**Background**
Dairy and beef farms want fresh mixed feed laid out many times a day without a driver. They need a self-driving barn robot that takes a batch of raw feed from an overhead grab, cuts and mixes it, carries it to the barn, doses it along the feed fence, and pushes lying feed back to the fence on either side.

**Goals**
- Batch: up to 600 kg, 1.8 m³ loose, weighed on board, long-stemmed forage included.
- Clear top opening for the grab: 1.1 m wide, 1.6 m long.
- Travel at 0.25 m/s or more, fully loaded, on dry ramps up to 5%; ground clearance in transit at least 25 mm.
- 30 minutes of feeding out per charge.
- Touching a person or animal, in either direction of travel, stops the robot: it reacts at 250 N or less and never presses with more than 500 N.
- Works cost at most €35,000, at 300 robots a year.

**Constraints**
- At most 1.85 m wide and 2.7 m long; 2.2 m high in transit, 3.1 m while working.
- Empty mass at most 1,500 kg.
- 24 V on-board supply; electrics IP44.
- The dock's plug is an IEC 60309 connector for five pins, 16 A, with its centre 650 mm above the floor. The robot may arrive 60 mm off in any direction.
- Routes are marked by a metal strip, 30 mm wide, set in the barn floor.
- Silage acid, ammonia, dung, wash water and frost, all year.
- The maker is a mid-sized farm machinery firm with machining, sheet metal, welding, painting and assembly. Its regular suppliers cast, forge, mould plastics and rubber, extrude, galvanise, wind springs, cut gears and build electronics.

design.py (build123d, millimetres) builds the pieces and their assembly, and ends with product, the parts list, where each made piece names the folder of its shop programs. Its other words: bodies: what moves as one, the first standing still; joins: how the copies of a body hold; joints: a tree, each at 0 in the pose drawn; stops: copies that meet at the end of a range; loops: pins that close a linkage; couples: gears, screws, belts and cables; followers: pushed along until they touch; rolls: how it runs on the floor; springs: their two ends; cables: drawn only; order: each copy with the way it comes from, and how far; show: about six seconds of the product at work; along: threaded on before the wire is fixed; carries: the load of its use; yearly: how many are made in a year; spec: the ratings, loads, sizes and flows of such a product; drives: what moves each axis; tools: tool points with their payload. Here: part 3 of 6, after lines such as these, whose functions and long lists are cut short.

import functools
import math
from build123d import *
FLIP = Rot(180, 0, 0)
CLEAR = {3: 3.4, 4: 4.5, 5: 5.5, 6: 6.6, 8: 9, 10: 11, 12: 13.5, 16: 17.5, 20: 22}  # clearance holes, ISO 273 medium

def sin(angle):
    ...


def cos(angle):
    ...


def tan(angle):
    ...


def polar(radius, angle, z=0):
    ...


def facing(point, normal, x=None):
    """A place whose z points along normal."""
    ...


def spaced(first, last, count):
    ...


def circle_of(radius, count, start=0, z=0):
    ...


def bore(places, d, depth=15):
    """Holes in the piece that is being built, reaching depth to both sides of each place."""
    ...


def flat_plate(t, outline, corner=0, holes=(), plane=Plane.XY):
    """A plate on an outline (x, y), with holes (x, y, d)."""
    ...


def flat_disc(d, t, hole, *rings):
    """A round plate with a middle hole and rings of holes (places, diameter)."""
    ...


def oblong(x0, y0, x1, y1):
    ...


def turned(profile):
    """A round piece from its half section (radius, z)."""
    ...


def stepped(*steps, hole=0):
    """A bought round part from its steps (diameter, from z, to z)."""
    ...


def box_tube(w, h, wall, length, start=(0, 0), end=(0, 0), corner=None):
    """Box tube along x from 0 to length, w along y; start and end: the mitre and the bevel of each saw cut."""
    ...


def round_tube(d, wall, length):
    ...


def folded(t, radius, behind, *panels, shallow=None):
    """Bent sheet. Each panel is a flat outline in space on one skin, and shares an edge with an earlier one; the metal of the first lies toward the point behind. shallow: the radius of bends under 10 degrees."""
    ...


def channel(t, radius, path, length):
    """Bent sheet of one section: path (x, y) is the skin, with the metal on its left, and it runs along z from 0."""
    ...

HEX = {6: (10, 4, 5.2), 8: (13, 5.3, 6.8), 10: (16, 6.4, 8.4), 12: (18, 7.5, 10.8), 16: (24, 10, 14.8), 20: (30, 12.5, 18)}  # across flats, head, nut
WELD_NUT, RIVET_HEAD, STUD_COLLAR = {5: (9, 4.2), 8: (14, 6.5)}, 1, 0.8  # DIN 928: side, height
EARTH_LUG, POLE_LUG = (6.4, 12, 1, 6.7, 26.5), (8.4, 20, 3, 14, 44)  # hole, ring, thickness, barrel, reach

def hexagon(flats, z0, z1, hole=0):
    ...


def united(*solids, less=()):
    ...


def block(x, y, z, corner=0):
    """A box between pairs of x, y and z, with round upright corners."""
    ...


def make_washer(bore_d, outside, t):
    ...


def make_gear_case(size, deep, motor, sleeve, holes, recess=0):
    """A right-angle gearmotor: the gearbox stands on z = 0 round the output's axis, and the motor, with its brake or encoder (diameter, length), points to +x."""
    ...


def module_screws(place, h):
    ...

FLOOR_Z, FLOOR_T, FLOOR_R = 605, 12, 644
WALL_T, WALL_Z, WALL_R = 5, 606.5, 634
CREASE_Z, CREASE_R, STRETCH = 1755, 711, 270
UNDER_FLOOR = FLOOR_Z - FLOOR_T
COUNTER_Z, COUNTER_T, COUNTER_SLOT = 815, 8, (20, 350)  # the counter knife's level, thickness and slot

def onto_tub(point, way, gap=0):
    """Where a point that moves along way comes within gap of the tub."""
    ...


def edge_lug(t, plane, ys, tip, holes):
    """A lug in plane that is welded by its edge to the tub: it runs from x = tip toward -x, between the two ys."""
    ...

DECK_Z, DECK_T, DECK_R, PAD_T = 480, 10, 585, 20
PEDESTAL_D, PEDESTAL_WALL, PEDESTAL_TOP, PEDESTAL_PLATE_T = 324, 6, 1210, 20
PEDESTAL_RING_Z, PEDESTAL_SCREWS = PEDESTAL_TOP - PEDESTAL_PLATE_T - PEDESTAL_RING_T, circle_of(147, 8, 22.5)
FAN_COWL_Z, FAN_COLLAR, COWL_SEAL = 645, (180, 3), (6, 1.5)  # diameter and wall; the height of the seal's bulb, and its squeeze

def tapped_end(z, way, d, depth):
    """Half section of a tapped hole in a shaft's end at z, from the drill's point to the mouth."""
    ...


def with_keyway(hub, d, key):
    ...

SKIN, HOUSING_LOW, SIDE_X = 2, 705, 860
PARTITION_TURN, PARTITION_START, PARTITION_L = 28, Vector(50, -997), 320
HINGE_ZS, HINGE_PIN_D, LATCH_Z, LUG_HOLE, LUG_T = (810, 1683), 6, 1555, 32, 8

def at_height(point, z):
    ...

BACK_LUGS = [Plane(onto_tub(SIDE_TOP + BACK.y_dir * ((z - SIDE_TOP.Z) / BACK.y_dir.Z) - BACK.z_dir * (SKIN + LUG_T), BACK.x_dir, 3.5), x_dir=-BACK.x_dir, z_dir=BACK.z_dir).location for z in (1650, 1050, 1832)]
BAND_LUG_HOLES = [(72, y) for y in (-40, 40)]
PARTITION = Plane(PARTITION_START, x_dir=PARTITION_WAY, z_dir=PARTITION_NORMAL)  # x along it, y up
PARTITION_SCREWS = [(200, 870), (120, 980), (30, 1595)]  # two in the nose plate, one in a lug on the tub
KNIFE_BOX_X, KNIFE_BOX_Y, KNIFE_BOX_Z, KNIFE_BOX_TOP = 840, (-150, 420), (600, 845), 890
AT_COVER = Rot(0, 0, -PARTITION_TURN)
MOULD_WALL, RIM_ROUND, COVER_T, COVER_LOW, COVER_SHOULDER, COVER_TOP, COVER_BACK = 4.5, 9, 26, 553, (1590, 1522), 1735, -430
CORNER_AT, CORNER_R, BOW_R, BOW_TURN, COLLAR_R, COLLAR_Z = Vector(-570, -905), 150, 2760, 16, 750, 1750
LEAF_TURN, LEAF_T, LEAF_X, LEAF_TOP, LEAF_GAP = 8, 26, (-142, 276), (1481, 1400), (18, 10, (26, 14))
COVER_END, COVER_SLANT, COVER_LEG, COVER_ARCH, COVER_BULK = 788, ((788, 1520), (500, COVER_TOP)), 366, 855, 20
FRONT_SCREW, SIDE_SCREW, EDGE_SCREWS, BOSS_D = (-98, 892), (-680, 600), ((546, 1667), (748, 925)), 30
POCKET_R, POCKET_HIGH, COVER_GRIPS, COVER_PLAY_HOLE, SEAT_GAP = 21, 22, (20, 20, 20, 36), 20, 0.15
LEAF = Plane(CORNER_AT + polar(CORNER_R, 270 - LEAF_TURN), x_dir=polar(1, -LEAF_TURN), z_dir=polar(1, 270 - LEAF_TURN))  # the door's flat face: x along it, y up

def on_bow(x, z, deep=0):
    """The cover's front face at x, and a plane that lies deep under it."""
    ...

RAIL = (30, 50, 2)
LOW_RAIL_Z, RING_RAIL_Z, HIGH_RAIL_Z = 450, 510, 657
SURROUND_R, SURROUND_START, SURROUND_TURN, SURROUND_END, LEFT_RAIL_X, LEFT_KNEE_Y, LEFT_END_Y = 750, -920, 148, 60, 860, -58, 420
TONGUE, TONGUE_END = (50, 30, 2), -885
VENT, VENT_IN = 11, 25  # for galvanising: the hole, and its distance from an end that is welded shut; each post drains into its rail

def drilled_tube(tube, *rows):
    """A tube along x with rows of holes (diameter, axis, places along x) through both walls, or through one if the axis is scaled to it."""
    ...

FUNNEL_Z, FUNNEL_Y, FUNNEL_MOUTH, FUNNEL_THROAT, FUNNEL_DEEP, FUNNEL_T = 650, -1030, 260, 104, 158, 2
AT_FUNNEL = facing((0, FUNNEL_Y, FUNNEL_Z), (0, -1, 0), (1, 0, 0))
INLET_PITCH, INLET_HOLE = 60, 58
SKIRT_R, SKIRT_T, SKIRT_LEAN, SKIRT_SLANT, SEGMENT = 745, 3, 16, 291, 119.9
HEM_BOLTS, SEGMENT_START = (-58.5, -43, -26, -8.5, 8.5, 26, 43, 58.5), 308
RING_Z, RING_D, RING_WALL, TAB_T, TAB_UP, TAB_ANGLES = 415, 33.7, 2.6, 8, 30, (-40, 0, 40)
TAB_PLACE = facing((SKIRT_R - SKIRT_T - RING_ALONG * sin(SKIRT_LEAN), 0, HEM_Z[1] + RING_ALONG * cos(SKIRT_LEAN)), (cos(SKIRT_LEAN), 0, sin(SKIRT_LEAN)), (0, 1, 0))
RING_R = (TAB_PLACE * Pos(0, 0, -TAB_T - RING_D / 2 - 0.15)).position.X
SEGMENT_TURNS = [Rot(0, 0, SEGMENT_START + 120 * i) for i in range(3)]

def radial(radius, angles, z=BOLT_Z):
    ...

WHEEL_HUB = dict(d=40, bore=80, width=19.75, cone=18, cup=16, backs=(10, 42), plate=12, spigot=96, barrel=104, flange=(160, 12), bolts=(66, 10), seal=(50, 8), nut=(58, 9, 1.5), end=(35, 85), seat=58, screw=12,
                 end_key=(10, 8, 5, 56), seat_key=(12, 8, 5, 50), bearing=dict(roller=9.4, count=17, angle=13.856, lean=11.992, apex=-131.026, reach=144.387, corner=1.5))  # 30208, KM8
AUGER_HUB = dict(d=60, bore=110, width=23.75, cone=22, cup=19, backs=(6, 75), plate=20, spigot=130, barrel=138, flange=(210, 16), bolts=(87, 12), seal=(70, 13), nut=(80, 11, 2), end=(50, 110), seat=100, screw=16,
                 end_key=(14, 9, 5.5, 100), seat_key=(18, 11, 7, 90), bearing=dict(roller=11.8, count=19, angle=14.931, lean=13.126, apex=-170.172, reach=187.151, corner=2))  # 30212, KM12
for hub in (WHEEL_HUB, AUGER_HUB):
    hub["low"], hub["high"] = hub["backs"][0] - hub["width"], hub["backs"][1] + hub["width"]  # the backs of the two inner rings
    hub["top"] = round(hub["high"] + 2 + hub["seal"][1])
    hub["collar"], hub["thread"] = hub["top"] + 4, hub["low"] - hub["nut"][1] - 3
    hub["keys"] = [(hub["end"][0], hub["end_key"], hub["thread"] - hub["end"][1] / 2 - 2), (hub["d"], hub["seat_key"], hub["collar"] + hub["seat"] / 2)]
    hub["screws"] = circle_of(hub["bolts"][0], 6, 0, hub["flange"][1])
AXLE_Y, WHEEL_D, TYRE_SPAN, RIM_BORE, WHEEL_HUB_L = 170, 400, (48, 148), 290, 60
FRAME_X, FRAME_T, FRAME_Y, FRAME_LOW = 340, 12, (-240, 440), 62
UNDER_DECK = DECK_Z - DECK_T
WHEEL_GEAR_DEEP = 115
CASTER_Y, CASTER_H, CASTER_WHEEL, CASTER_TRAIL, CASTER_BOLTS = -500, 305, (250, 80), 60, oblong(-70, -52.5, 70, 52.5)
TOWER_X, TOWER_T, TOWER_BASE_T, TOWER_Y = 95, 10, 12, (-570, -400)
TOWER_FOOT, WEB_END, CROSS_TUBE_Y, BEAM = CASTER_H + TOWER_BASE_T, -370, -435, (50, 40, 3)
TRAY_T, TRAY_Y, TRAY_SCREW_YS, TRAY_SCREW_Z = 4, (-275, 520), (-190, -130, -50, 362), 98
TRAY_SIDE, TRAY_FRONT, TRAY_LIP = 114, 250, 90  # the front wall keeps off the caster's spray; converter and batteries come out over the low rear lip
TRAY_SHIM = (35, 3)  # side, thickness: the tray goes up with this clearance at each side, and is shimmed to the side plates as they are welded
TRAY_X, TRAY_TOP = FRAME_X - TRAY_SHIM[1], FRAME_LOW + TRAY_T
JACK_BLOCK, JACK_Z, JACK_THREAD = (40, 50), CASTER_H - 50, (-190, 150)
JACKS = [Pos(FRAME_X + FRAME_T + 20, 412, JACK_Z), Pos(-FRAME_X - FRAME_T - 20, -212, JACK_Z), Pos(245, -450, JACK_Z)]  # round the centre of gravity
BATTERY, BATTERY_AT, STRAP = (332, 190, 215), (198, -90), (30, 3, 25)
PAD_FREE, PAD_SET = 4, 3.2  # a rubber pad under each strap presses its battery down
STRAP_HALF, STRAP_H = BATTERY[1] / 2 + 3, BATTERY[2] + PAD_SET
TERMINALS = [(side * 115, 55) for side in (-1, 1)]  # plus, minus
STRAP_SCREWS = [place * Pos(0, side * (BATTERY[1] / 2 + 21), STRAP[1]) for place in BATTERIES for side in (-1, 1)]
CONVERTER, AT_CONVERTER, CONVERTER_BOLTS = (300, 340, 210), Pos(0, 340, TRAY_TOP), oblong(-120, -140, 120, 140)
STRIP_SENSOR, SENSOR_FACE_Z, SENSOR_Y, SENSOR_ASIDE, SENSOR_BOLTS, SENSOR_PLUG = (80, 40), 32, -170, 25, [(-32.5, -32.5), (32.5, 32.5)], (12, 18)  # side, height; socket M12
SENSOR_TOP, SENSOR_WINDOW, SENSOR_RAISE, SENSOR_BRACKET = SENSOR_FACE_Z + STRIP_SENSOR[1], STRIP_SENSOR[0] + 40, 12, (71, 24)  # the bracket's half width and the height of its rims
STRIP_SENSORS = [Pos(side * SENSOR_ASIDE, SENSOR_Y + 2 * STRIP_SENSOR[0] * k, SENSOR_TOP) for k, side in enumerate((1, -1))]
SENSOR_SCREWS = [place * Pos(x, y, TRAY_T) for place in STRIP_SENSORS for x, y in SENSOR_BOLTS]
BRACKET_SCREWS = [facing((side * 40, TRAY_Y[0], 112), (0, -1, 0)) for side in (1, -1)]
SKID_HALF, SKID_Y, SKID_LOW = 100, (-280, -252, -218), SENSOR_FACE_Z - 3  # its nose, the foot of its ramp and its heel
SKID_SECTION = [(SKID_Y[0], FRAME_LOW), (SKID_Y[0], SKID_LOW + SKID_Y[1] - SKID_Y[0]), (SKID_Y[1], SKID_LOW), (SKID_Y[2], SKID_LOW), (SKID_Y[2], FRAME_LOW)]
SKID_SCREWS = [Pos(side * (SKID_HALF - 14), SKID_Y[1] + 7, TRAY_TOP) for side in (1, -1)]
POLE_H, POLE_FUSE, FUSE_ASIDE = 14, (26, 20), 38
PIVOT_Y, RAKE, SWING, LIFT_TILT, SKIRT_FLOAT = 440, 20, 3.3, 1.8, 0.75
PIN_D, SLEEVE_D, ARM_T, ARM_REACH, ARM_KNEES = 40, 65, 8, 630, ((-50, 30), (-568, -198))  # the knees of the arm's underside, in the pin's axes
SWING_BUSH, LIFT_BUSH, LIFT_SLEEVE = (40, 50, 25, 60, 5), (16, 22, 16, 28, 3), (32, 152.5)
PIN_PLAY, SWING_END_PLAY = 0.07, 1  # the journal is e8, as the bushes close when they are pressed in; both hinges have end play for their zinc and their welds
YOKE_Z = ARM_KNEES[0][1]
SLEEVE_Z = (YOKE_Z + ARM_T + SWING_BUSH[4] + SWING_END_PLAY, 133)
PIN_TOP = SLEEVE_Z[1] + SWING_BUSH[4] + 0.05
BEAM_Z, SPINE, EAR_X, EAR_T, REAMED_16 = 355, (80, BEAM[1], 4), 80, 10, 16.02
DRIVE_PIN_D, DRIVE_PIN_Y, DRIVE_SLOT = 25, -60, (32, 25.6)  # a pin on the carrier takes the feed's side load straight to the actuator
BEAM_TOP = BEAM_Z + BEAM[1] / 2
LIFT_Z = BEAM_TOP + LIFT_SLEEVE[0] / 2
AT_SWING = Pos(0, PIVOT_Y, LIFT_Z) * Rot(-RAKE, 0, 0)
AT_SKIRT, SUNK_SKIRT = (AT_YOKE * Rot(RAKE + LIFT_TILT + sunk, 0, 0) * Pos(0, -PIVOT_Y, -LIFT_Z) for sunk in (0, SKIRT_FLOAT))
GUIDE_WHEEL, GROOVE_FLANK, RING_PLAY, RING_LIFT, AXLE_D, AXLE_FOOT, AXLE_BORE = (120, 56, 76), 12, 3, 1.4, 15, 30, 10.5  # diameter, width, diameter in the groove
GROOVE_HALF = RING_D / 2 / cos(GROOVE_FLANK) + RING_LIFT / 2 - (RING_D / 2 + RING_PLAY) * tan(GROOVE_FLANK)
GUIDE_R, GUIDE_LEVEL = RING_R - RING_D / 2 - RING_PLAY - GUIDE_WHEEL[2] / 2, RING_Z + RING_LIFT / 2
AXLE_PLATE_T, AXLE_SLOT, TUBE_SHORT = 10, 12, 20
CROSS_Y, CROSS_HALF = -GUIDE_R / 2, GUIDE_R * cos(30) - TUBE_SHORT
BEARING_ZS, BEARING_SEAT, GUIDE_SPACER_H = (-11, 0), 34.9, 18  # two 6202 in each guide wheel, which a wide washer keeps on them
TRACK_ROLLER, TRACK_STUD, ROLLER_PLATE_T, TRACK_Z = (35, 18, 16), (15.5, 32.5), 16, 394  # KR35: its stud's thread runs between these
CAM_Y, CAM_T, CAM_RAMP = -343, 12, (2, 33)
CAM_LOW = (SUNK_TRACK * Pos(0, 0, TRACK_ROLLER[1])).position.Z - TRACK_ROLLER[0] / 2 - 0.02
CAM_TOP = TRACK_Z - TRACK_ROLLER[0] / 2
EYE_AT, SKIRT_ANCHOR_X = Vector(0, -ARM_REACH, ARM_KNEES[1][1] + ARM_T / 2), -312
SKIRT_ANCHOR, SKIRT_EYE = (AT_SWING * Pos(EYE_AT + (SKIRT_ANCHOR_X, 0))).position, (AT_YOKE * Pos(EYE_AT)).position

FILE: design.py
def make_jack_gusset():
    (x, y, _), root, top = JACKS[2].position, TOWER_X + TOWER_T, UNDER_DECK - BEAM[1]
    return flat_plate(TOWER_T, [(root, TOWER_FOOT), (x - 18, TOWER_FOOT), (x - 18, TOWER_FOOT + 20), (root + 60, top), (root, top)], plane=Plane.XZ.offset(-y - TOWER_T / 2))


def make_tower_side():
    return flat_plate(TOWER_T, oblong(TOWER_Y[0], TOWER_FOOT, TOWER_Y[1], UNDER_DECK), plane=Plane.YZ)


def make_tower_base():
    jack, edge = JACKS[2].position, TOWER_X + TOWER_T + 10
    outline = [(-edge, TOWER_Y[0] - 8), (edge, TOWER_Y[0] - 8), (jack.X + 30, jack.Y - 32), (jack.X + 30, jack.Y + 32), (edge, CAM_Y), (-edge, CAM_Y)]
    return flat_plate(TOWER_BASE_T, outline, 8, [*((x, CASTER_Y + y, 12) for x, y in CASTER_BOLTS), (jack.X, jack.Y, CLEAR[20])], Plane.XY.offset(CASTER_H))


def make_lift_cam():
    half = [(75, TOWER_FOOT), (75, CAM_LOW), (CAM_RAMP[1], CAM_LOW), (CAM_RAMP[0], CAM_TOP)]
    return flat_plate(CAM_T, half + [(-x, z) for x, z in half[::-1]], plane=Plane.XZ.offset(-CAM_Y))


def make_jack_block():
    side, high = JACK_BLOCK
    return flat_plate(high, oblong(-side / 2, -side / 2, side / 2, side / 2), 0, [(0, 0, 20)])


def make_jack():
    low, top = JACK_THREAD
    return united(stepped((60, low - 25, low - 15), (30, low - 15, low), (20, low, top)), hexagon(13, top, top + 12))


def make_belly_tray():
    (front, back), relief = TRAY_Y, 2 * TRAY_T + 2
    sheet = folded(TRAY_T, TRAY_T, (0, 0, 100), [(x, y, FRAME_LOW) for x, y in oblong(-TRAY_X, front, TRAY_X, back)],
                   *([(side * TRAY_X, y, z) for y, z in oblong(front + relief, FRAME_LOW, back - relief, TRAY_SIDE)] for side in (-1, 1)),
                   *([(x, y, z) for x, z in oblong(relief - TRAY_X, FRAME_LOW, TRAY_X - relief, top)] for y, top in ((back, TRAY_LIP), (front, TRAY_FRONT))))
    with BuildPart() as tray:
        add(sheet)
        bore([*STRAP_SCREWS, *SKID_SCREWS, *(place * Pos(0, 0, -FRAME_T) for place in TRAY_SCREWS)], CLEAR[8])
        bore([AT_CONVERTER * Pos(x, y) for x, y in CONVERTER_BOLTS], CLEAR[8])
        with BuildSketch(Plane.XY.offset(FRAME_LOW)), Locations(*[tuple(sensor.position)[:2] for sensor in STRIP_SENSORS]):
            RectangleRounded(SENSOR_WINDOW, SENSOR_WINDOW, 15)
        extrude(amount=TRAY_T, mode=Mode.SUBTRACT)
        with BuildSketch(Plane.XZ.offset(-front)), Locations(*[(screw.position.X, screw.position.Z + SENSOR_RAISE / 2) for screw in BRACKET_SCREWS]):
            SlotCenterToCenter(SENSOR_RAISE, CLEAR[8], rotation=90)  # they set the strip sensors' height
        extrude(amount=-TRAY_T, mode=Mode.SUBTRACT)
    return tray.part


def make_sensor_bracket():
    """A channel that stands out from the tray's front wall, over the backs of both sensors."""
    (half, rim), wall, end, relief = SENSOR_BRACKET, TRAY_Y[0] + TRAY_T, STRIP_SENSORS[1].position.Y + STRIP_SENSOR[0] / 2 + 5, 2 * TRAY_T + 2
    sheet = folded(TRAY_T, TRAY_T, (0, 0, 200), [(x, y, SENSOR_TOP) for x, y in oblong(-half, wall, half, end)], [(x, wall, z) for x, z in oblong(relief - half, SENSOR_TOP, half - relief, 130)],
                   *([(side * half, y, z) for y, z in oblong(wall + relief, SENSOR_TOP, end, SENSOR_TOP + rim)] for side in (-1, 1)))
    with BuildPart() as bracket:
        add(sheet)
        bore(BRACKET_SCREWS, CLEAR[8])
        bore(SENSOR_SCREWS, CLEAR[5])
        bore(STRIP_SENSORS, 24)
    return bracket.part


def make_sensor_skid():
    """A plastic wedge under the tray, which the sensors don't see; it runs ahead of them, and lower."""
    wedge = flat_plate(2 * SKID_HALF, SKID_SECTION, plane=Plane.YZ.offset(-SKID_HALF))
    with BuildPart() as skid:
        add(wedge)
        bore(SKID_SCREWS, 8, 40)
    return skid.part

def make_strip_sensor():
    """It hangs from z = 0."""
    half, high = STRIP_SENSOR[0] / 2, STRIP_SENSOR[1]
    return united(block((-half, half), (-half, half), (-high, 0), 4), stepped((SENSOR_PLUG[0], 0, SENSOR_PLUG[1])), less=[Pos(x, y) * stepped((5, -12, 0)) for x, y in SENSOR_BOLTS])


TRAY_SCREWS = [facing((side * (FRAME_X + FRAME_T), y, TRAY_SCREW_Z), (side, 0, 0), (0, 0, 1)) for side in (1, -1) for y in TRAY_SCREW_YS]


def make_tray_shim():
    """Its slot opens toward +x."""
    side, t = TRAY_SHIM
    with BuildPart() as shim:
        with BuildSketch():
            RectangleRounded(side, side, 3)
            with Locations((side / 2, 0)):
                SlotCenterToCenter(side, CLEAR[8], mode=Mode.SUBTRACT)
        extrude(amount=t)
    return shim.part


def make_battery():
    w, d, h = BATTERY
    return united(block((-w / 2, w / 2), (-d / 2, d / 2), (0, h), 8), *(Pos(x, y) * stepped((22, h, h + POLE_H), hole=8) for x, y in TERMINALS))


def make_pole_fuse():
    """Its bar lies on the pole, and the lead is screwed on top of its body."""
    half, high = POLE_FUSE[0] / 2, POLE_FUSE[1]
    bar = flat_plate(POLE_LUG[2], oblong(-half, -half, half, FUSE_ASIDE), 5, [(0, 0, CLEAR[8])])
    return united(bar, block((-half, half), (FUSE_ASIDE - half, FUSE_ASIDE + half), (0, high), 5), less=[Pos(0, FUSE_ASIDE) * stepped((8, high - POLE_H, high))])


def make_boot(aside, rise):
    """A hood over pole and lug, pushed onto the head of the lug's screw; the lug lies so far aside and above the pole."""
    reach, top, head = POLE_LUG[4] + 4, rise + POLE_LUG[3] + 4, rise + POLE_LUG[2]
    hood = united(block((-17, reach + 2), (-17, aside + 17), (-POLE_H, top), 6),
                  less=[block((-15, reach), (-15, aside + 15), (-POLE_H, top - 2), 4), block((reach - 1, reach + 3), (aside - 6, aside + 6), (-POLE_H, top - 5))])
    return united(hood, Pos(0, aside) * stepped((20, head + 0.5, top - 1)), less=[Pos(0, aside) * hexagon(HEX[8][0] - 0.2, head, head + HEX[8][1])])


def make_battery_strap():
    """Drawn with its section in xy and its width along z."""
    (wide, t, foot), half, high = STRAP, STRAP_HALF, STRAP_H
    strap = channel(t, t, [(-half - t - foot, 0), (-half, 0), (-half, high), (half, high), (half, 0), (half + t + foot, 0)], wide)
    with BuildPart() as drilled:
        add(strap)
        bore([facing((side * (BATTERY[1] / 2 + 21), 0, wide / 2), (0, 1, 0)) for side in (-1, 1)], CLEAR[8])
    return drilled.part


def make_battery_pad():
    return flat_plate(PAD_FREE, oblong(-STRAP[0] / 2, 8 - STRAP_HALF, STRAP[0] / 2, STRAP_HALF - 8))


def make_converter():
    w, d, h = CONVERTER
    return united(block((-w / 2, w / 2), (-d / 2, d / 2), (0, h), 12), less=[*(Pos(x, y) * stepped((8, 0, 16)) for x, y in CONVERTER_BOLTS), *(block((x, x + 8), (-d / 2 + 50, d / 2), (h - 25, h)) for x in spaced(-124, 116, 13))])


def make_wheel_gear_case():
    holes = [(Pos(p.position.X, p.position.Y), 10, 22) for p in WHEEL_HUB["screws"]]
    return make_gear_case((165, 165), WHEEL_GEAR_DEEP, ((112, 190), (100, 55), (66, 30)), 55, holes, (70, 12))


def make_wheel_rim():
    seat, (inner, outer), r = WHEEL_HUB["collar"], TYRE_SPAN, RIM_BORE / 2
    section = [(20, seat), (40, seat), (40, seat + 22), (r, seat + 22), (r, inner), (r + 5, inner), (r + 5, outer), (r, outer), (r, seat + 32), (40, seat + 32), (40, seat + WHEEL_HUB_L), (20, seat + WHEEL_HUB_L)]
    return with_keyway(turned(section), WHEEL_HUB["d"], WHEEL_HUB["seat_key"])


def make_tyre():
    blank = stepped((WHEEL_D, *TYRE_SPAN), hole=RIM_BORE + 10)
    with BuildPart() as tyre:
        add(blank)
        fillet(tyre.edges().filter_by(GeomType.CIRCLE).group_by(SortBy.RADIUS)[-1], 18)
    return tyre.part


def make_wheel_washer():
    return make_washer(CLEAR[12], 64, 8)


def make_caster_plate():
    """The caster's plate and fork are drawn about its swivel axis, from the floor; the wheel is drawn about its own axis."""
    return united(flat_plate(10, oblong(-87.5, -70, 87.5, 70), 12, [(x, y, CLEAR[12]) for x, y in CASTER_BOLTS], Plane.XY.offset(CASTER_H - 10)), stepped((120, CASTER_H - 24, CASTER_H - 10)), stepped((40, CASTER_H - 38, CASTER_H - 24)))


def make_caster_fork():
    r, half, crown = CASTER_WHEEL[0] / 2, CASTER_WHEEL[1] / 2 + 5.2, CASTER_H - 24.1
    legs = [flat_plate(10, [(-38, crown - 4), (45, crown - 4), (CASTER_TRAIL + 30, r - 24), (CASTER_TRAIL - 28, r - 24)], 8, plane=Plane.YZ.offset(x)) for x in (half, -half - 10)]
    return united(stepped((140, crown - 14, crown), hole=40.1), *legs, facing((0, CASTER_TRAIL, r), (1, 0, 0)) * stepped((25, -half - 16, half + 16)))


def make_caster_wheel():
    r, half = CASTER_WHEEL[0] / 2, CASTER_WHEEL[1] / 2
    side = [(12.55, half + 5), (35, half + 5), (38, 8), (r - 30, 8), (r - 26, half), (r - 5, half), (r, half - 5)]
    return turned(side + [(x, -z) for x, z in side[::-1]])


JOURNAL_R = (PIN_D - PIN_PLAY) / 2
SWING_PIN = [(0, YOKE_Z - 5), (24, YOKE_Z - 5), (25, YOKE_Z - 4), (25, YOKE_Z), (JOURNAL_R, YOKE_Z), (JOURNAL_R, PIN_TOP - 1), (JOURNAL_R - 1, PIN_TOP), *tapped_end(PIN_TOP, 1, 16, 40)[::-1]]


def make_swing_pin():
    return turned(SWING_PIN)


def sleeve_profile(outside, inside, z0, z1):
    r, big = inside / 2, outside / 2
    return [(r + 0.5, z0), (big - 0.5, z0), (big, z0 + 0.5), (big, z1 - 0.5), (big - 0.5, z1), (r + 0.5, z1), (r, z1 - 0.5), (r, z0 + 0.5)]


SWING_SLEEVE, LIFT_SLEEVE_PROFILE = sleeve_profile(SLEEVE_D, SWING_BUSH[1], *SLEEVE_Z), sleeve_profile(LIFT_SLEEVE[0], LIFT_BUSH[1], -LIFT_SLEEVE[1] / 2, LIFT_SLEEVE[1] / 2)


def make_swing_sleeve():
    return turned(SWING_SLEEVE)


def make_swing_gusset():
    """In the pin's axes, between sleeve and deck."""
    foot = (DECK_Z - LIFT_Z + ARM_T / 2 * sin(RAKE)) / cos(RAKE)
    return flat_plate(ARM_T, [(SLEEVE_D / 2, foot), (130, foot), (130, foot + 8), (SLEEVE_D / 2 + 10, SLEEVE_Z[1] - 3), (SLEEVE_D / 2, SLEEVE_Z[1] - 3)], plane=Plane.XZ.offset(-ARM_T / 2))


def make_lift_sleeve():
    return turned(LIFT_SLEEVE_PROFILE)


def make_swing_arm():
    """In the pin's axes: both ends lie square to the pin, and the middle runs along under the deck."""
    (rear, high), (front, low), wide = *ARM_KNEES, EAR_X + EAR_T + 6
    both = lambda *half: [*half, *((-x, y, z) for x, y, z in half[::-1])]
    sheet = folded(ARM_T, 1.5 * ARM_T, (0, 0, 500), both((70, rear, high), (32, front, low)), both((wide, rear, high), (wide, 45, high)), both((32, front, low), (16, 20 - ARM_REACH, low), (16, -17 - ARM_REACH, low)))
    knees = [(AT_SWING * Pos(0, *knee)).position for knee in ARM_KNEES]
    slot = Vector(0, rear, high) + Vector(0, front - rear, low - high) * ((DRIVE_PIN_Y - knees[0].Y) / (knees[1].Y - knees[0].Y))
    with BuildPart() as arm:
        add(sheet)
        bore([Pos(0, 0, high)], PIN_D + 0.3)
        bore([Pos(EYE_AT)], 10.3)
        with BuildSketch(Plane(slot, x_dir=(1, 0, 0), z_dir=(0, low - high, rear - front))):
            SlotOverall(*DRIVE_SLOT, rotation=90)
        extrude(amount=ARM_T, mode=Mode.SUBTRACT)
    return arm.part


def make_drive_pin():
    return stepped((DRIVE_PIN_D, BEAM_Z - BEAM[1] / 2, BEAM_TOP + 70))


def make_yoke_ear():
    return flat_plate(EAR_T, [(-40, YOKE_Z), (-22, -24), (22, -24), (40, YOKE_Z)], 0, [(0, 0, REAMED_16)], Plane.YZ)


def make_skirt_anchor():
    """In the pin's axes."""
    x, y = SKIRT_ANCHOR_X, -ARM_REACH
    return flat_plate(ARM_T, [(-FRAME_X, y - 16), (x + 16, y - 16), (x + 16, y + 16), (-FRAME_X, y + 55)], 0, [(x, y, 10.3)], Plane.XY.offset(ARM_KNEES[1][1]))


def make_carrier_spine():
    start = CROSS_Y + BEAM[0] / 2
    return drilled_tube(box_tube(*SPINE, GUIDE_R - TUBE_SHORT - start), (DRIVE_PIN_D, (0, 0, 1), [DRIVE_PIN_Y - start]), (VENT, (0, 0, -SPINE[1] / 2), [VENT_IN]))


def make_carrier_beam():
    return box_tube(*BEAM, 2 * CROSS_HALF)


def make_roller_plate():
    return flat_plate(ROLLER_PLATE_T, oblong(-22, BEAM_Z + 2, 22, TRACK_Z + 22), 4, [(0, TRACK_Z, REAMED_16)], Plane.XZ.offset(BEAM[0] / 2 - CROSS_Y))


def make_track_stud():
    return stepped((16, -TRACK_STUD[1], 0), (24, 0, 0.8), (20, 0.8, TRACK_ROLLER[1] + 0.9), (24, TRACK_ROLLER[1] + 0.9, TRACK_ROLLER[1] + 1.6))


def make_track_roller():
    return stepped((TRACK_ROLLER[0], 0.85, TRACK_ROLLER[1] + 0.85), hole=20.05)


AXLE_LOW = BEAM_TOP + AXLE_PLATE_T - GUIDE_LEVEL
GUIDE_AXLE = [(AXLE_BORE / 2, AXLE_LOW), (AXLE_FOOT / 2, AXLE_LOW), (AXLE_FOOT / 2, AXLE_LOW + 8), (10, AXLE_LOW + 8), (10, BEARING_ZS[0]), (AXLE_D / 2, BEARING_ZS[0]), (AXLE_D / 2, 10), (AXLE_D / 2 - 0.5, 10.5), (AXLE_BORE / 2, 10.5)]


def make_bearing_ring(inner):
    """Ball bearing 6202."""
    return stepped((21.4, 0, 11), hole=AXLE_D) if inner else stepped((35, 0, 11), hole=21.45)


def make_guide_axle():
    return turned(GUIDE_AXLE)


def make_axle_plate():
    """It laps the end of a carrier tube, which lies toward -x."""
    with BuildPart() as plate:
        with BuildSketch():
            with Locations((-34, 0)):
                RectangleRounded(116, 44, 6)
            SlotCenterToCenter(AXLE_SLOT, CLEAR[10], mode=Mode.SUBTRACT)
        extrude(amount=-AXLE_PLATE_T)
    return plate.part


GUIDE_WHEEL_BLANK = [(14.5, GUIDE_WHEEL[1] / 2), (14.5, 11), (BEARING_SEAT / 2, 11), (BEARING_SEAT / 2, 1 - GUIDE_WHEEL[1] / 2), (18.5, -GUIDE_WHEEL[1] / 2), *((GUIDE_WHEEL[0] / 2, side * GUIDE_WHEEL[1] / 2) for side in (-1, 1))]


def make_guide_wheel():
    rim, root = GUIDE_WHEEL[0] / 2, GUIDE_WHEEL[2] / 2
    mouth = GROOVE_HALF + (rim - root) * tan(GROOVE_FLANK)
    return turned([*GUIDE_WHEEL_BLANK[:-1], (rim, -mouth), (root, -GROOVE_HALF), (root, GROOVE_HALF), (rim, mouth), GUIDE_WHEEL_BLANK[-1]])


RING_VENTS = [Rot(0, 0, a) * Pos(RING_R, 0) * Rot(0, -40, 0) * Pos(0, 0, -RING_D / 2) for a in range(3, 360, 90)]  # outside the wheels' track


def make_rotation_tube():
    with BuildPart() as ring:
        with BuildSketch(Plane.XZ), Locations((RING_R, 0)):
            Circle(RING_D / 2)
            Circle(RING_D / 2 - RING_WALL, mode=Mode.SUBTRACT)
        revolve(axis=Axis.Z, revolution_arc=359.995)  # its ends are butt-welded
        bore(RING_VENTS, VENT, 2 * RING_WALL)
    return ring.part


def make_ring_tab():
    return flat_plate(TAB_T, oblong(-14, -16, 14, TAB_UP + 14), 3, [(0, TAB_UP, 8)], Plane.XY.offset(-TAB_T - 0.15))


RING_TABS = [AT_SKIRT * turn * Rot(0, 0, a) * TAB_PLACE for turn in SEGMENT_TURNS for a in TAB_ANGLES]
STRIP_BOLTS = [AT_SKIRT * turn * place for turn in SEGMENT_TURNS for place in radial(SKIRT_R, HEM_BOLTS)]


def actuator_ends(anchor, eye, axis=(0, 0, 1)):
    return [facing(pin, axis, eye - anchor) for pin in (anchor, eye)]


# Auger: a right-hand flight that turns clockwise seen from above, on a core that hides its drive
CORE_D, CORE_WALL, AUGER_LOW, CORE_TOP = 355.6, 6, 612, 1400
FLIGHT_PITCH, FLIGHT_T, FLIGHT_RADII, FLIGHT_ROOT_GAP = 340, 10, (600, 500, 430, 380, 340), 0.14
AT_AUGER_HUB = Pos(0, 0, PEDESTAL_TOP)
DRIVE_HUB_Z, DRIVE_HUB = PEDESTAL_TOP + AUGER_HUB["collar"], dict(flange=(170, 18), boss=(100, AUGER_HUB["seat"] + 2), bolts=68)
CORE_RING_T, KEEPER_H, CAP_T, CAP_FLAT = 10, 30, 2, 45
KEEPER_Z = DRIVE_HUB_Z + DRIVE_HUB["boss"][1]
CORE_SCREWS = circle_of(DRIVE_HUB["bolts"], 6, 0, DRIVE_HUB_Z + DRIVE_HUB["flange"][1] + CORE_RING_T)
FLIGHTS = [Pos(0, 0, AUGER_LOW + k * FLIGHT_PITCH / 2) * Rot(0, 0, 180 * k) for k in range(4)]
KNIFE_ANGLES, KNIFE_T, HOLDER_PLATE_T, KNIFE_BOLTS = (125, 310, 440, 580, 695), 6, 10, [(30, -35), (30, 35)]
SMALL_KNIFE, LARGE_KNIFE, KNIFE_BEVEL, SERRATION = dict(heel=(52, -85), tip=(82, 95), teeth=6), dict(heel=(52, -110), tip=(215, 130), teeth=10), 25, 9
SCRAPER_AT, SCRAPER_R, SCRAPER_BEVEL, SCRAPER_LAND, EDGE_LAND = Vector(260, 110), 357, 45, 2, 0.3


def flight_reach(angle):
    k = min(int(angle // 180), 3)
    return FLIGHT_RADII[k] + (FLIGHT_RADII[k + 1] - FLIGHT_RADII[k]) * (angle / 180 - k)


def helicoid(inner, outer, angles, rise=0):
    """The flight's underside between two radii; outer gives the radius at an angle."""
    rows = [[polar(r, a, FLIGHT_PITCH * a / 360 + rise) for r in spaced(inner, outer(a), 5)] for a in angles]
    return Face.make_surface_from_array_of_points(rows, tol=0.005)


def make_flight(k):
    """Half a turn, the k-th from the floor."""
    skin = helicoid(CORE_D / 2 + 0.1, lambda a: flight_reach(180 * k + a), spaced(0, 180, 31))
    with BuildPart() as flight:
        add(Solid.extrude(skin, (0, 0, FLIGHT_T)))
        split(bisect_by=Plane.XZ.offset(-FLIGHT_ROOT_GAP / 2), keep=Keep.BOTTOM)
    return flight.part


def knife_seat(angle):
    """On the flight's rim and square to it, just clear of its twist: x outward, y uphill."""
    r, lead = flight_reach(angle), FLIGHT_PITCH / (2 * math.pi)
    mid = r - 18
    rim = lambda y: math.sqrt(flight_reach(angle + math.degrees(y / r)) ** 2 - y ** 2)
    twist = max(lead * (math.atan2(y, x) - y / mid) for y in (-55, 55) for x in (r - 36, rim(y)))
    return Rot(0, 0, angle) * Pos(r, 0, AUGER_LOW + FLIGHT_T + FLIGHT_PITCH * angle / 360 + twist + 0.02) * Rot(math.degrees(math.atan2(lead, mid)), 0, 0)


KNIFE_SEATS = [knife_seat(angle) for angle in KNIFE_ANGLES]
KNIFE_FIXINGS = [seat * Pos(x, y) for seat in KNIFE_SEATS for x, y in KNIFE_BOLTS]


def make_knife_holder():
    return flat_plate(HOLDER_PLATE_T, oblong(-36, -55, 48, 55), 6, [(x, y, CLEAR[12]) for x, y in KNIFE_BOLTS])


def knife_blank(knife):
    heel, tip = Vector(knife["heel"]), Vector(knife["tip"])
    notches = [heel + (tip - heel) * ((i + 0.6) / (knife["teeth"] + 0.4)) for i in range(knife["teeth"])]
    outward = (tip - heel).normalized().cross(Vector(0, 0, 1))
    return flat_plate(KNIFE_T, [(0, heel.Y + 25), heel, tip, tip + (-32, 8), (0, 62)], 0, [*((x, y, CLEAR[12]) for x, y in KNIFE_BOLTS), *((*tuple(p + outward * 4)[:2], 2 * SERRATION) for p in notches)])


def bevelled(blank, heel, tip, angle):
    """A blade on z = 0 whose top is ground away toward the edge from heel to tip; the metal lies on its left."""
    outward = (Vector(tip) - Vector(heel)).normalized().cross(Vector(0, 0, 1))
    with BuildPart() as blade:
        add(blank)
        split(bisect_by=Plane(Vector(heel) + (0, 0, EDGE_LAND), z_dir=outward * sin(angle) + (0, 0, cos(angle))), keep=Keep.BOTTOM)
    return blade.part


def make_knife(knife):
    return bevelled(knife_blank(knife), knife["heel"], knife["tip"], KNIFE_BEVEL)


def make_auger_core():
    return round_tube(CORE_D, CORE_WALL, CORE_TOP - AUGER_LOW)


def make_core_ring():
    return flat_disc(CORE_D - 2 * CORE_WALL - 0.4, CORE_RING_T, DRIVE_HUB["boss"][0] + 0.4, (circle_of(DRIVE_HUB["bolts"], 6), CLEAR[12]))


def scraper_blank():
    with BuildPart() as blank:
        with BuildSketch():
            with Locations(SCRAPER_AT):
                Circle(SCRAPER_R)
            Rectangle(700, 400, align=(Align.MIN, Align.MAX), mode=Mode.INTERSECT)
            Circle(CORE_D / 2 + 0.1, mode=Mode.SUBTRACT)
            Rectangle(70, 400, align=(Align.MIN, Align.MAX), mode=Mode.SUBTRACT)
        extrude(amount=FLIGHT_T)
    return blank.part


def make_scraper():
    """The flight's curved leading edge, just above the floor."""
    blank, rise = scraper_blank(), FLIGHT_T + 1
    bevel = Pos(SCRAPER_AT) * turned([(SCRAPER_R + 1, SCRAPER_LAND - tan(SCRAPER_BEVEL)), (SCRAPER_R + 1, rise), (SCRAPER_R - (rise - SCRAPER_LAND) / tan(SCRAPER_BEVEL), rise)])
    return united(blank, less=[bevel])


def make_pedestal_plate():
    return flat_disc(PEDESTAL_D - PEDESTAL_WALL, PEDESTAL_PLATE_T, AUGER_HUB["spigot"], (AUGER_HUB["screws"], CLEAR[12]), (PEDESTAL_SCREWS, CLEAR[10]))


def drive_hub_profile():
    (flange, t), (boss, high), r = DRIVE_HUB["flange"], DRIVE_HUB["boss"], AUGER_HUB["d"] / 2
    return [(r + 1, 0), (flange / 2, 0), (flange / 2, t), (boss / 2, t), (boss / 2, high - 1), (boss / 2 - 1, high), (r + 1, high), (r, high - 1), (r, 1)]


def make_drive_hub():
    return united(with_keyway(turned(drive_hub_profile()), AUGER_HUB["d"], AUGER_HUB["seat_key"]), less=[p * stepped((12, 0, DRIVE_HUB["flange"][1])) for p in circle_of(DRIVE_HUB["bolts"], 6)])


KEEPER = [(CLEAR[16] / 2, 0), (40, 0), (40, 10), (25, 14), (25, KEEPER_H), (CLEAR[16] / 2, KEEPER_H)]


def make_hub_keeper():
    return turned(KEEPER)


CAP_FALL, CAP_BEND = math.degrees(math.atan2(KEEPER_Z + KEEPER_H - CORE_TOP - 1.5, CORE_D / 2 - CAP_FLAT)), 10


def make_auger_cap():
    """Spun; drawn upside down, with the inside of its flat on z = 0."""
    with BuildPart() as cap:
        with BuildSketch(Plane.XZ):
            with BuildLine():
                inside = FilletPolyline((CLEAR[16] / 2, 0), (CAP_FLAT, 0), (CORE_D / 2, (CORE_D / 2 - CAP_FLAT) * tan(CAP_FALL)), radius=CAP_BEND)
                offset(inside, CAP_T, side=Side.RIGHT)
            make_face()
        revolve(axis=Axis.Z)
    return cap.part


def make_auger_gear_case():
    """Planetary gearbox and flange motor in line, hanging from z = 0."""
    hub = AUGER_HUB
    body = stepped((190, FAN_COWL_Z - PEDESTAL_TOP + PEDESTAL_PLATE_T, -470), (172, -470, -255), (200, -255, -235), (180, -235, -150), (205, -150, -22), (215, -22, 0))
    fins = [Rot(0, 0, a) * block((80, 98), (-2, 2), (-468, -258)) for a in range(45, 316, 15)]
    return united(body, *fins, block((75, 122), (-48, 48), (-400, -290), 6), less=[stepped((75.1, -125, -75.05), (91.1, -75.05, -44.95), (75.1, -44.95, -14), (96, -14, 0)), *(Pos(p.position.X, p.position.Y) * stepped((12, -22, 0)) for p in hub["screws"])])


# Counter knife: swings through the wall. Its bush is pressed in and turns on a shoulder screw, whose nut tightens on the shoulder; the jaws leave the bush 2 mm of play
COUNTER_PIVOT, COUNTER_EYE, COUNTER_ANCHOR = (Vector(x, y, COUNTER_Z + COUNTER_T / 2) for x, y in ((628, 345), (783, 372), (783, 10)))
COUNTER_SWING, COUNTER_BEVEL, COUNTER_EDGE, COUNTER_BUSH, JAW_T, JAW_X = 30, 45, ((612, 318), (660, 85)), (22, 10), 8, 705
COUNTER_BORE, JAW_GAP, PIVOT_RING, JAW_END = COUNTER_BUSH[0] + 0.02, COUNTER_BUSH[1] + 2, (16.1, 22, 2), -42
JAW_ZS, PIVOT_GRIP = (COUNTER_Z - 0.1 - JAW_T, COUNTER_Z - 0.1 + JAW_GAP), 2 * JAW_T + JAW_GAP + PIVOT_RING[2]


def counter_blank(stock=0):
    """stock: a side, in the bore, which is ground after hardening."""
    (x, y, _), (u, v, _) = COUNTER_PIVOT, COUNTER_EYE
    outline = [*COUNTER_EDGE, (706, 95), (700, 290), (u - 30, v - 24), (u + 16, v - 16), (u + 16, v + 16), (x - 8, y + 28), (x - 24, y + 14)]
    return flat_plate(COUNTER_T, outline, 0, [(x, y, COUNTER_BORE - 2 * stock), (u, v, 10.3)])


def make_counter_knife_bush():
    """Sintered bronze, ISO 2795, s7 outside."""
    return make_washer(16.04, COUNTER_BUSH[0] + 0.06, COUNTER_BUSH[1])


def make_counter_knife():
    blank = counter_blank()
    return bevelled(blank, *COUNTER_EDGE, COUNTER_BEVEL)


ACTUATORS = [actuator_ends(SKIRT_ANCHOR, SKIRT_EYE, Plane(AT_SWING).z_dir), actuator_ends(COUNTER_ANCHOR, COUNTER_EYE)]
ACTUATOR_PINS = [end for actuator in ACTUATORS for end in actuator]


def knife_jaw(z):
    """A plate on the wall above or below the slot; the lower one leads the actuator's thrust back to the pivot."""
    root = [onto_tub((800, y, z + JAW_T), (-1, 0, 0), 0.1) for y in (405, 230, 40, JAW_END)]
    with BuildPart() as jaw:
        with BuildSketch(Plane.XY.offset(z)):
            with BuildLine():
                a, b, c, d = (tuple(p)[:2] for p in root)
                ThreePointArc(a, b, c)
                Polyline(c, d, (JAW_X - 5, JAW_END), (JAW_X - 5, c[1]), (JAW_X, 200), (JAW_X - 25, 370), (620, a[1]), a)
            make_face()
        extrude(amount=JAW_T, dir=(0, 0, 1))
        bore([Pos(COUNTER_PIVOT)], 16.3, 30)
    return jaw.part


def make_lower_jaw():
    return knife_jaw(JAW_ZS[0])


def make_upper_jaw():
    return knife_jaw(JAW_ZS[1])


def make_knife_anchor():
    x, y, _ = COUNTER_ANCHOR
    return edge_lug(COUNTER_T, Plane.XY.offset(COUNTER_Z), (y - 45, y + 16), x + 17, [(x, y, 10.3)])


# Front frame, welded under the tub's floor: a shelf for the power box and the red cover, and the nose plate behind the funnel
SHELF_Z, SHELF_T, SHELF_RIM, SHELF_INSET, SHELF_END = 551, 8, (5, 41), 4, -150
RIB_PLATE_T, RIB_XS, RIB_LOW, RIB_ROOT = 8, (SHELF_END, -508), 502, (-330, -200)
NOSE_T, NOSE_LOW, NOSE_TOP, BRACKET_T, STAY_T = 8, 560, 800, 8, 5
SHELF_R = CORNER_R - SHELF_INSET
SHELF_X = CORNER_AT.X - SHELF_R
RIM_X, RIM_START = SHELF_X + 40, -520  # it leaves room for the bumper's rod
shelf_front = lambda x, inset=0: LEAF.origin.Y + (SHELF_INSET + inset) / cos(LEAF_TURN) - (x - LEAF.origin.X) * tan(LEAF_TURN)
REST_X, REST_T, REST_LUG, REST_BACK = -200, 6, (36, (460, 530)), 18  # a rubber foot hangs from the rim's inner end: the lug's width and heights
AT_REST = Pos(REST_X, shelf_front(REST_X)) * Rot(0, 0, -LEAF_TURN)
REST_FOOT = AT_REST * Pos(0, REST_BACK, REST_LUG[1][0])
DOOR_PIVOT = CORNER_AT + polar(CORNER_R - LEAF_T / 2, 230)
PIVOT_TOP, PIVOT_BRACKET_T = 1486, 6  # the door may grow by 11 mm along its upper pin
AT_PIVOT = Pos(DOOR_PIVOT.X, DOOR_PIVOT.Y, SHELF_Z)
PIVOT_PINS = [AT_PIVOT * Pos(0, 0, -SHELF_T) * FLIP, AT_PIVOT * Pos(0, 0, PIVOT_TOP + PIVOT_BRACKET_T - SHELF_Z)]

# Power box, in the cover's axes
BOX_X, BOX_Y, BOX_Z, BOX_T, BOX_LIP, BOX_FOOT = (-220, 200), (-1010, -852), (700, 1360), 2, 24, 30
GASKET_FREE, GASKET_T, LID_SPACER_D = 5, 3.5, 10  # spacers round the lid's screws set the foam's squeeze
BOX_FEET = [AT_COVER * Pos(x, y, SHELF_Z + BOX_T) for x in (BOX_X[0] - 18, BOX_X[1] + 18) for y in (-955, -885)]
LID_HOLES = [(BOX_X[1] - 14, z) for z in spaced(BOX_Z[0] + 40, BOX_Z[1] - 40, 3)]  # the lid's other edge hooks under a keeper, so that it comes off through the red door
FILTER_SIDE, FILTER_HOLE, FAN_DEEP, OUTLET_DEEP = 130, 116, 70, 20  # 100 m3/h go in low on one side and out by the inverter's top on the other: 250 W warm them by 8 K
FILTERS = [AT_COVER * facing((x, -926, z), (way, 0, 0), (0, 1, 0)) for x, z, way in ((BOX_X[1], 790, 1), (BOX_X[0], 1270, -1))]
FILTER_SCREWS = [screw for place in FILTERS for screw in module_screws(place, FILTER_SIDE)]
AT_ISOLATOR, ISOLATOR_WELL, ISOLATOR_BOLTS = Pos(-458, -946, SHELF_Z), (64, 44, 45), [(-38, 30), (38, -30)]  # behind the red door; its studs hang in a shroud under the shelf
ISOLATOR_SCREWS = [AT_ISOLATOR * Pos(x, y, 5) for x, y in ISOLATOR_BOLTS]
AT_MAINS_SWITCH, MAINS_SWITCH = Pos(-356, -1003, SHELF_Z) * Rot(0, 0, 90), (70, 70, 66)  # beside the isolator, in the inlet's cable
MAINS_SCREWS = module_screws(AT_MAINS_SWITCH, MAINS_SWITCH[1])
ENTRY_AT, ENTRY_SIZE, ENTRY_COLUMNS, ENTRY_ROWS = (50, -925), (270, 100), spaced(-55, 155, 9), (-945, -905)
ENTRY_HOLES = ((7, 14, 14, 11, 12, 12, 8, 4, 7), (5, 12, 8, 9, 9, 7, 5, 5, 4))  # each membrane closes on its cable
ENTRY_SCREWS = [AT_COVER * Pos(ENTRY_AT[0] + x, ENTRY_AT[1] + y, BOX_Z[0] - 8) * FLIP for x, y in oblong(-126, -41, 126, 41)]
BOARD, BOARD_CORNER, BOARD_HOLES, STANDOFF_H = (160, 110, 1.6), 3, [(x, y) for x in (-74, 0, 74) for y in (-49, 49)], 10
BOARD_PLUGS = {"supply": (-60, -42), "bus": (-44, -42), "sensors": (-16, -42), "panel": (18, -42), "contactor": (56, -42), "antenna": (58, 42)}


def in_box(x, z):
    """On the box's back wall, facing its lid."""
    return AT_COVER * facing((x, BOX_Y[1] - BOX_T, z), (0, -1, 0), (1, 0, 0))


MODULES = {"Auger inverter": (in_box(-130, 1185), (125, 260, 135)), "Wheel controller": (in_box(-120, 925), (145, 160, 55)), "Motor driver": (in_box(98, 1110), (150, 110, 45)),
           "Main contactor": (in_box(130, 905), (66, 66, 80)), "Main fuse": (in_box(30, 905), (44, 100, 42)), "Terminal rail": (in_box(35, 790) * Rot(0, 0, 90), (50, 240, 105)),
           "Wheel contactor": (in_box(10, 1005) * Rot(0, 0, 90), (46, 46, 60)), "Work contactor": (in_box(125, 1005) * Rot(0, 0, 90), (46, 46, 60)), "Precharge relay": (in_box(-34, 1250), (44, 90, 35))}
BOARD_X, BOARD_Z = 80, 1250
AT_BOARD = in_box(BOARD_X, BOARD_Z) * Pos(0, 0, STANDOFF_H)

# Control panel: a plate behind the door's windows
PLATE_T, PLATE_SPAN, PLATE_SCREWS = 2, ((125, 300), (660, 1365)), [(x, z) for x in (140, 215) for z in (675, 1350)]
PLATE_SLOT, PLATE_SLEEVE, PLATE_WASHER = (15.5, 7.5), (7, 2.5), (15, 1)  # the upper screws clamp the plate; the lower ones, on sleeves in slots, let the door grow by 4 either way
PANEL_DEEP = LEAF_T + RIVET_HEAD
on_panel = lambda x, z: LEAF.location * Pos(x, z, -PANEL_DEEP)
STOP_AT, PAUSE_AT, KEY_AT, LOCKS = on_panel(176, 1285), on_panel(176, 1226), on_panel(176, 1166), [on_panel(248, 1226), on_panel(258, 718)]
STRIKE, STRIKE_X, STRIKE_TOP, TONGUE_REACH, LOCK_SQUARE = (30, 30, 2), 303, 1290, 56, 8
LOCK_END = -PLATE_T - STRIKE[0] - 0.5
PANEL_SCREWS = [on_panel(x, z) * Pos(0, 0, -PLATE_T) * FLIP for x, z in PLATE_SCREWS]
RIVET_NUTS = [screw * Pos(0, 0, -PLATE_T - RIVET_HEAD) for screw in PANEL_SCREWS]
PANEL_SLEEVES = [screw * Pos(0, 0, -PLATE_T) for screw in PANEL_SCREWS[::2]]
PANEL_WASHERS = [sleeve * Pos(0, 0, PLATE_SLEEVE[1]) for sleeve in PANEL_SLEEVES]
PANEL_HEADS = [screw if k % 2 else PANEL_WASHERS[k // 2] * Pos(0, 0, PLATE_WASHER[1]) for k, screw in enumerate(PANEL_SCREWS)]

LEAF_HOLES = [(PIVOT_PINS, 8.5, 52), (RIVET_NUTS, 7, 12)]

# Bumper guides. A rod at each side and the tongue in front slide in acetal pads under the tub; the left rod's pad is round, the other two have side play, so that a blow on a corner can't jam it.
# It is centred between springs: the long ones push it forward with 140 N, until a cup on each rod meets its pad; the short ones hold these cups on the rods' shoulders with 240 N.
# From the front or from behind, a reed opens after 6 mm at about 200 N, and the full stroke takes 390 N. The brakes close 0.1 s after the reed opens.
# Loaded, from 0.3 m/s, the robot stops in 74 mm on the level (grip 0.3), 88 mm on a wet floor (grip 0.2), 112 mm on a wet fall of 2 % and 127 mm on a dry ramp of 5 %, without help from springs and drag; a rubber buffer ends the stroke.
# Backward, from 0.1 m/s, it stops in 20 mm on the level and in 35 mm down that ramp
BUMPER_STROKE, REVERSE_STROKE, ROD_D, ROD_NECK, ROD_INSET, PAD_PLAY, ROD_ASIDE = 160, 40, 20, 16, 45, 0.6, 18
SPRING_WIRE, SPRING_D, SPRING_COILS, SPRING_FREE, SPRING_FITTED = 2.5, 30.5, 30, 385, 270
HANGER_T, HANGER_LOW, HANGER_OUT, ROD_PAD_T, ROD_LUG_T = 6, -24, 30, 12, 8
CUP_FLANGE, CUP_D, CUP_WALL, CUP_DEEP = 40, 26, 4, REVERSE_STROKE + 4  # the rod's shoulder stays behind the pad
PAD_BACK, CUP_L = HANGER_T + ROD_PAD_T, CUP_DEEP + CUP_WALL
ROD_END = PAD_BACK + CUP_L + REVERSE_STROKE
REAR_WIRE, REAR_SPRING_D, REAR_COILS, REAR_FREE, REAR_FITTED = 2.8, 33, 10, 137, ROD_END - PAD_BACK - CUP_WALL
BUFFER, STOP_PLATE = (25, 20, 10), (36, 34, 10)  # diameter, height, stud; width, height, thickness
RAIL_TOP, TONGUE_TOP, TAB_PLATE_T = RING_RAIL_Z + RAIL[1] / 2, LOW_RAIL_Z + RAIL[1] / 2, 5
ROD_SEATS = [Vector(RAIL[0] / 2 + ROD_INSET - SURROUND_R, -130, RING_RAIL_Z), Vector(LEFT_RAIL_X - RAIL[0] / 2 - ROD_INSET, 230, RING_RAIL_Z)]  # right and left, on the hangers' fronts
RODS = [facing(seat, (0, 1, 0), (seat.X, 0, 0)) for seat in ROD_SEATS]  # z along the rod toward the rear, x toward the rail
ROD_PAD_HOLES, PAD_SLEEVES, SLEEVE_GRIP = [(x, 40) for x in (-18, 18)], {6: 8.5, 8: 11}, 0.1  # the pads' screws tighten on pressed-in steel sleeves
TONGUE_HANGER_Y, TONGUE_HANGER_T, TONGUE_PAD_T, TONGUE_WINDOW, TONGUE_PAD_HALF = -995, 10, 15, 130, 95
TONGUE_PAD_HOLES = [(x, z) for x in (-81, 81) for z in (440, 497)]
REED_L, REED_GAP, REED_HOLE, MAGNET_H, FRONT_REED_IN, EAR_PLATE_T = 40, 5, 12.5, 8, 25, 6
AT_BUFFER = facing((0, TONGUE_HANGER_Y - BUMPER_STROKE - BUFFER[1], TONGUE_TOP + 20), (0, 1, 0), (1, 0, 0))
MAGNETS = [Pos(-695, 10, RAIL_TOP + TAB_PLATE_T), Pos(0, TONGUE_END - FRONT_REED_IN, TONGUE_TOP)]
REEDS = [place * Pos(0, 0, MAGNET_H + REED_GAP + REED_L) for place in MAGNETS]
CORNER_PLATE = (640, LEFT_RAIL_X + RAIL[0] / 2 + TAB_PLATE_T, 296, LEFT_END_Y + TAB_PLATE_T)


def make_shelf():
    back = COVER_BACK - 10
    with BuildPart() as shelf:
        with BuildSketch(Plane.XY.offset(SHELF_Z - SHELF_T)) as outline:
            Polygon((SHELF_X, back), (SHELF_X, shelf_front(SHELF_X)), (SHELF_END, shelf_front(SHELF_END)), (SHELF_END, back), align=None)
            fillet(outline.vertices().sort_by_distance((SHELF_X, shelf_front(SHELF_X)))[0], SHELF_R)
            Circle(FLOOR_R + 8, mode=Mode.SUBTRACT)
            with Locations(AT_COVER * Pos(ENTRY_COLUMNS[-1] - 13, ENTRY_AT[1])):
                RectangleRounded(60, 70, 15, mode=Mode.SUBTRACT)  # for the bumper's cables
            with Locations(tuple(AT_ISOLATOR.position)[:2]):
                RectangleRounded(ISOLATOR_WELL[0] + 2, ISOLATOR_WELL[1] + 2, 6, mode=Mode.SUBTRACT)
        extrude(amount=SHELF_T)
        bore([*BOX_FEET, AT_PIVOT], 8)
        bore(ISOLATOR_SCREWS + MAINS_SCREWS, 5)
    return shelf.part


def make_shelf_rim():
    t, high = SHELF_RIM
    return channel(t, SHELF_R - t, [(RIM_X, RIM_START), (RIM_X, shelf_front(RIM_X)), (SHELF_END - 1, shelf_front(SHELF_END - 1))], high)


def make_rest_lug():
    """An angle on the shelf's rim, with its tapped flange toward the rear."""
    half, (low, top) = REST_LUG[0] / 2, REST_LUG[1]
    sheet = folded(REST_T, REST_T, (0, 20, top), [(x, -REST_T, z) for x, z in oblong(-half, low, half, top)], [(x, y, low) for x, y in oblong(-half, -REST_T, half, 2 * REST_BACK - REST_T)])
    with BuildPart() as lug:
        add(sheet)
        bore([Pos(0, REST_BACK, low)], 10)
        bore([facing((0, 0, low + up), (0, 1, 0)) for up in (20, 35)], CLEAR[6], 8)
    return lug.part


def make_rest_foot():
    """Its nut lies under z = 0."""
    return stepped((40, -36, -24), (10, -24, 16))


def make_nose_rib():
    x, under = RIB_XS[0], SHELF_Z - SHELF_T
    rim, tip = -math.sqrt(FLOOR_R**2 - x**2) + 6, shelf_front(x)
    outline = [(RIB_ROOT[0], UNDER_FLOOR), (rim, UNDER_FLOOR), (rim - 50, SHELF_Z + 20), (-930, SHELF_Z + 20), (FUNNEL_Y + 30, NOSE_TOP), (FUNNEL_Y - 16, NOSE_TOP), (FUNNEL_Y - 16, under), (tip, under), (tip, RIB_LOW - 22),
               (tip + 60, RIB_LOW), (RIB_ROOT[0] - 150, RIB_LOW), (RIB_ROOT[0], UNDER_FLOOR - 25)]
    return flat_plate(RIB_PLATE_T, outline, plane=Plane.YZ.offset(x))


def make_shelf_rib():
    x, under = RIB_XS[1], SHELF_Z - SHELF_T
    rim, tip = -math.sqrt(FLOOR_R**2 - x**2) + 6, shelf_front(x, SHELF_RIM[0] + 0.2)
    outline = [(RIB_ROOT[1], UNDER_FLOOR), (rim, UNDER_FLOOR), (rim - 40, under), (tip, under), (tip, RIB_LOW), (RIB_ROOT[1] - 100, RIB_LOW), (RIB_ROOT[1], UNDER_FLOOR - 25)]
    return flat_plate(RIB_PLATE_T, outline, plane=Plane.YZ.offset(x))


INLET_SCREWS = [AT_FUNNEL * Pos(x, y, FUNNEL_T + 6) for x, y in oblong(-INLET_PITCH / 2, -INLET_PITCH / 2, INLET_PITCH / 2, INLET_PITCH / 2)]


def make_nose_plate():
    behind = lambda x, z: PARTITION.from_local_coords((x, z, -SKIN))
    fold = (behind(0, 0).Y - FUNNEL_Y) / sin(PARTITION_TURN)
    left = RIB_XS[0] + RIB_PLATE_T
    sheet = folded(NOSE_T, 1.5 * NOSE_T, (0, 0, 700), [(left, FUNNEL_Y, NOSE_LOW), (70, FUNNEL_Y, NOSE_LOW + 20), behind(fold, 700), behind(fold, NOSE_TOP), (left, FUNNEL_Y, NOSE_TOP)],
                   [behind(fold, 700), behind(fold, NOSE_TOP), behind(fold + 28, 1005), behind(285, 1005), behind(285, 830), behind(170, 735)])
    with BuildPart() as nose:
        add(sheet)
        bore([AT_FUNNEL], INLET_HOLE)
        bore(INLET_SCREWS, 5, 20)
        bore([PARTITION.location * Pos(x, z) for x, z in PARTITION_SCREWS[:2]], 8)
    return nose.part


def make_cover_bracket():
    face, (x, z), low = on_bow(FRONT_SCREW[0], 0, COVER_T + COVER_BULK + SEAT_GAP), FRONT_SCREW, NOSE_TOP - 12
    upright = [face.from_local_coords(p) for p in ((-20, low), (120, low), (120, COVER_ARCH - 8), (18, COVER_ARCH - 8), (18, z + 18), (-20, z + 18))]
    sheet = folded(BRACKET_T, 1.5 * BRACKET_T, (x, FUNNEL_Y, 900), upright, [*upright[:2], (upright[1].X, FUNNEL_Y, low), (upright[0].X, FUNNEL_Y, low)])
    with BuildPart() as bracket:
        add(sheet)
        bore([face.location * Pos(0, z)], 8)
    return bracket.part


def make_shelf_lug():
    y, z = SIDE_SCREW
    return flat_plate(BRACKET_T, oblong(y - 20, SHELF_Z, y + 20, z + 18), 0, [(y, z, 8)], Plane.YZ.offset(CORNER_AT.X - CORNER_R + COVER_T + SEAT_GAP))


def make_door_strike():
    """An upright tube: the door's panel shuts against its front, and the lock tongues turn behind it."""
    return box_tube(*STRIKE, STRIKE_TOP - SHELF_Z)


def make_partition_lug():
    x, z = PARTITION_SCREWS[2]
    behind = [PARTITION.from_local_coords((u, v, -SKIN)) for u, v in oblong(x - 32, z - 20, x + 20, z + 20)]
    inward = Vector(0, -STRETCH * (z - WALL_Z) / (CREASE_Z - WALL_Z), z) - PARTITION.from_local_coords((x - 32, z))
    sheet = folded(LUG_T, LUG_T, (0, 0, z), behind, [behind[0], behind[3], *(onto_tub(behind[k], inward, 0.02) for k in (3, 0))])
    with BuildPart() as lug:
        add(sheet)
        bore([PARTITION.location * Pos(x, z)], 8)
    return lug.part


def back_lug(plane):
    return edge_lug(LUG_T, Plane(plane), (-50, 50), LUG_HOLE + 18, [(LUG_HOLE, 0, 8)])


def make_upper_lug():
    return back_lug(BACK_LUGS[0])


def make_lower_lug():
    return back_lug(BACK_LUGS[1])


def make_band_lug():
    x, y = BAND_LUG_HOLES[1]
    return edge_lug(LUG_T, Plane(BACK_LUGS[2]), (-y - 14, y + 14), x + 18, [(*at, 8) for at in BAND_LUG_HOLES])


def stay(x, y, z, roots, holes=()):
    """A level strip from its roots to the plane x, where a tab turns down round a tapped hole at (y, z)."""
    top = z + 26
    sheet = folded(STAY_T, STAY_T, (0, y, 0), [(x, y - 20, top), (x, y + 20, top), *(at_height(root, top) for root in roots[::-1])], [(x, y - 20, top), (x, y + 20, top), (x, y + 20, z - 14), (x, y - 20, z - 14)])
    with BuildPart() as strip:
        add(sheet)
        bore([facing((x, y, z), (1, 0, 0))], 5)
        if holes:
            bore(holes, CLEAR[5])
    return strip.part


def knife_cover_stay(place):
    _, y, z = place.position
    return stay(KNIFE_BOX_X - SKIN, y, z, [onto_tub((KNIFE_BOX_X, y + aside, z + 26), (-1, 0, 0), 0.04) for aside in spaced(-40, 40, 7)])
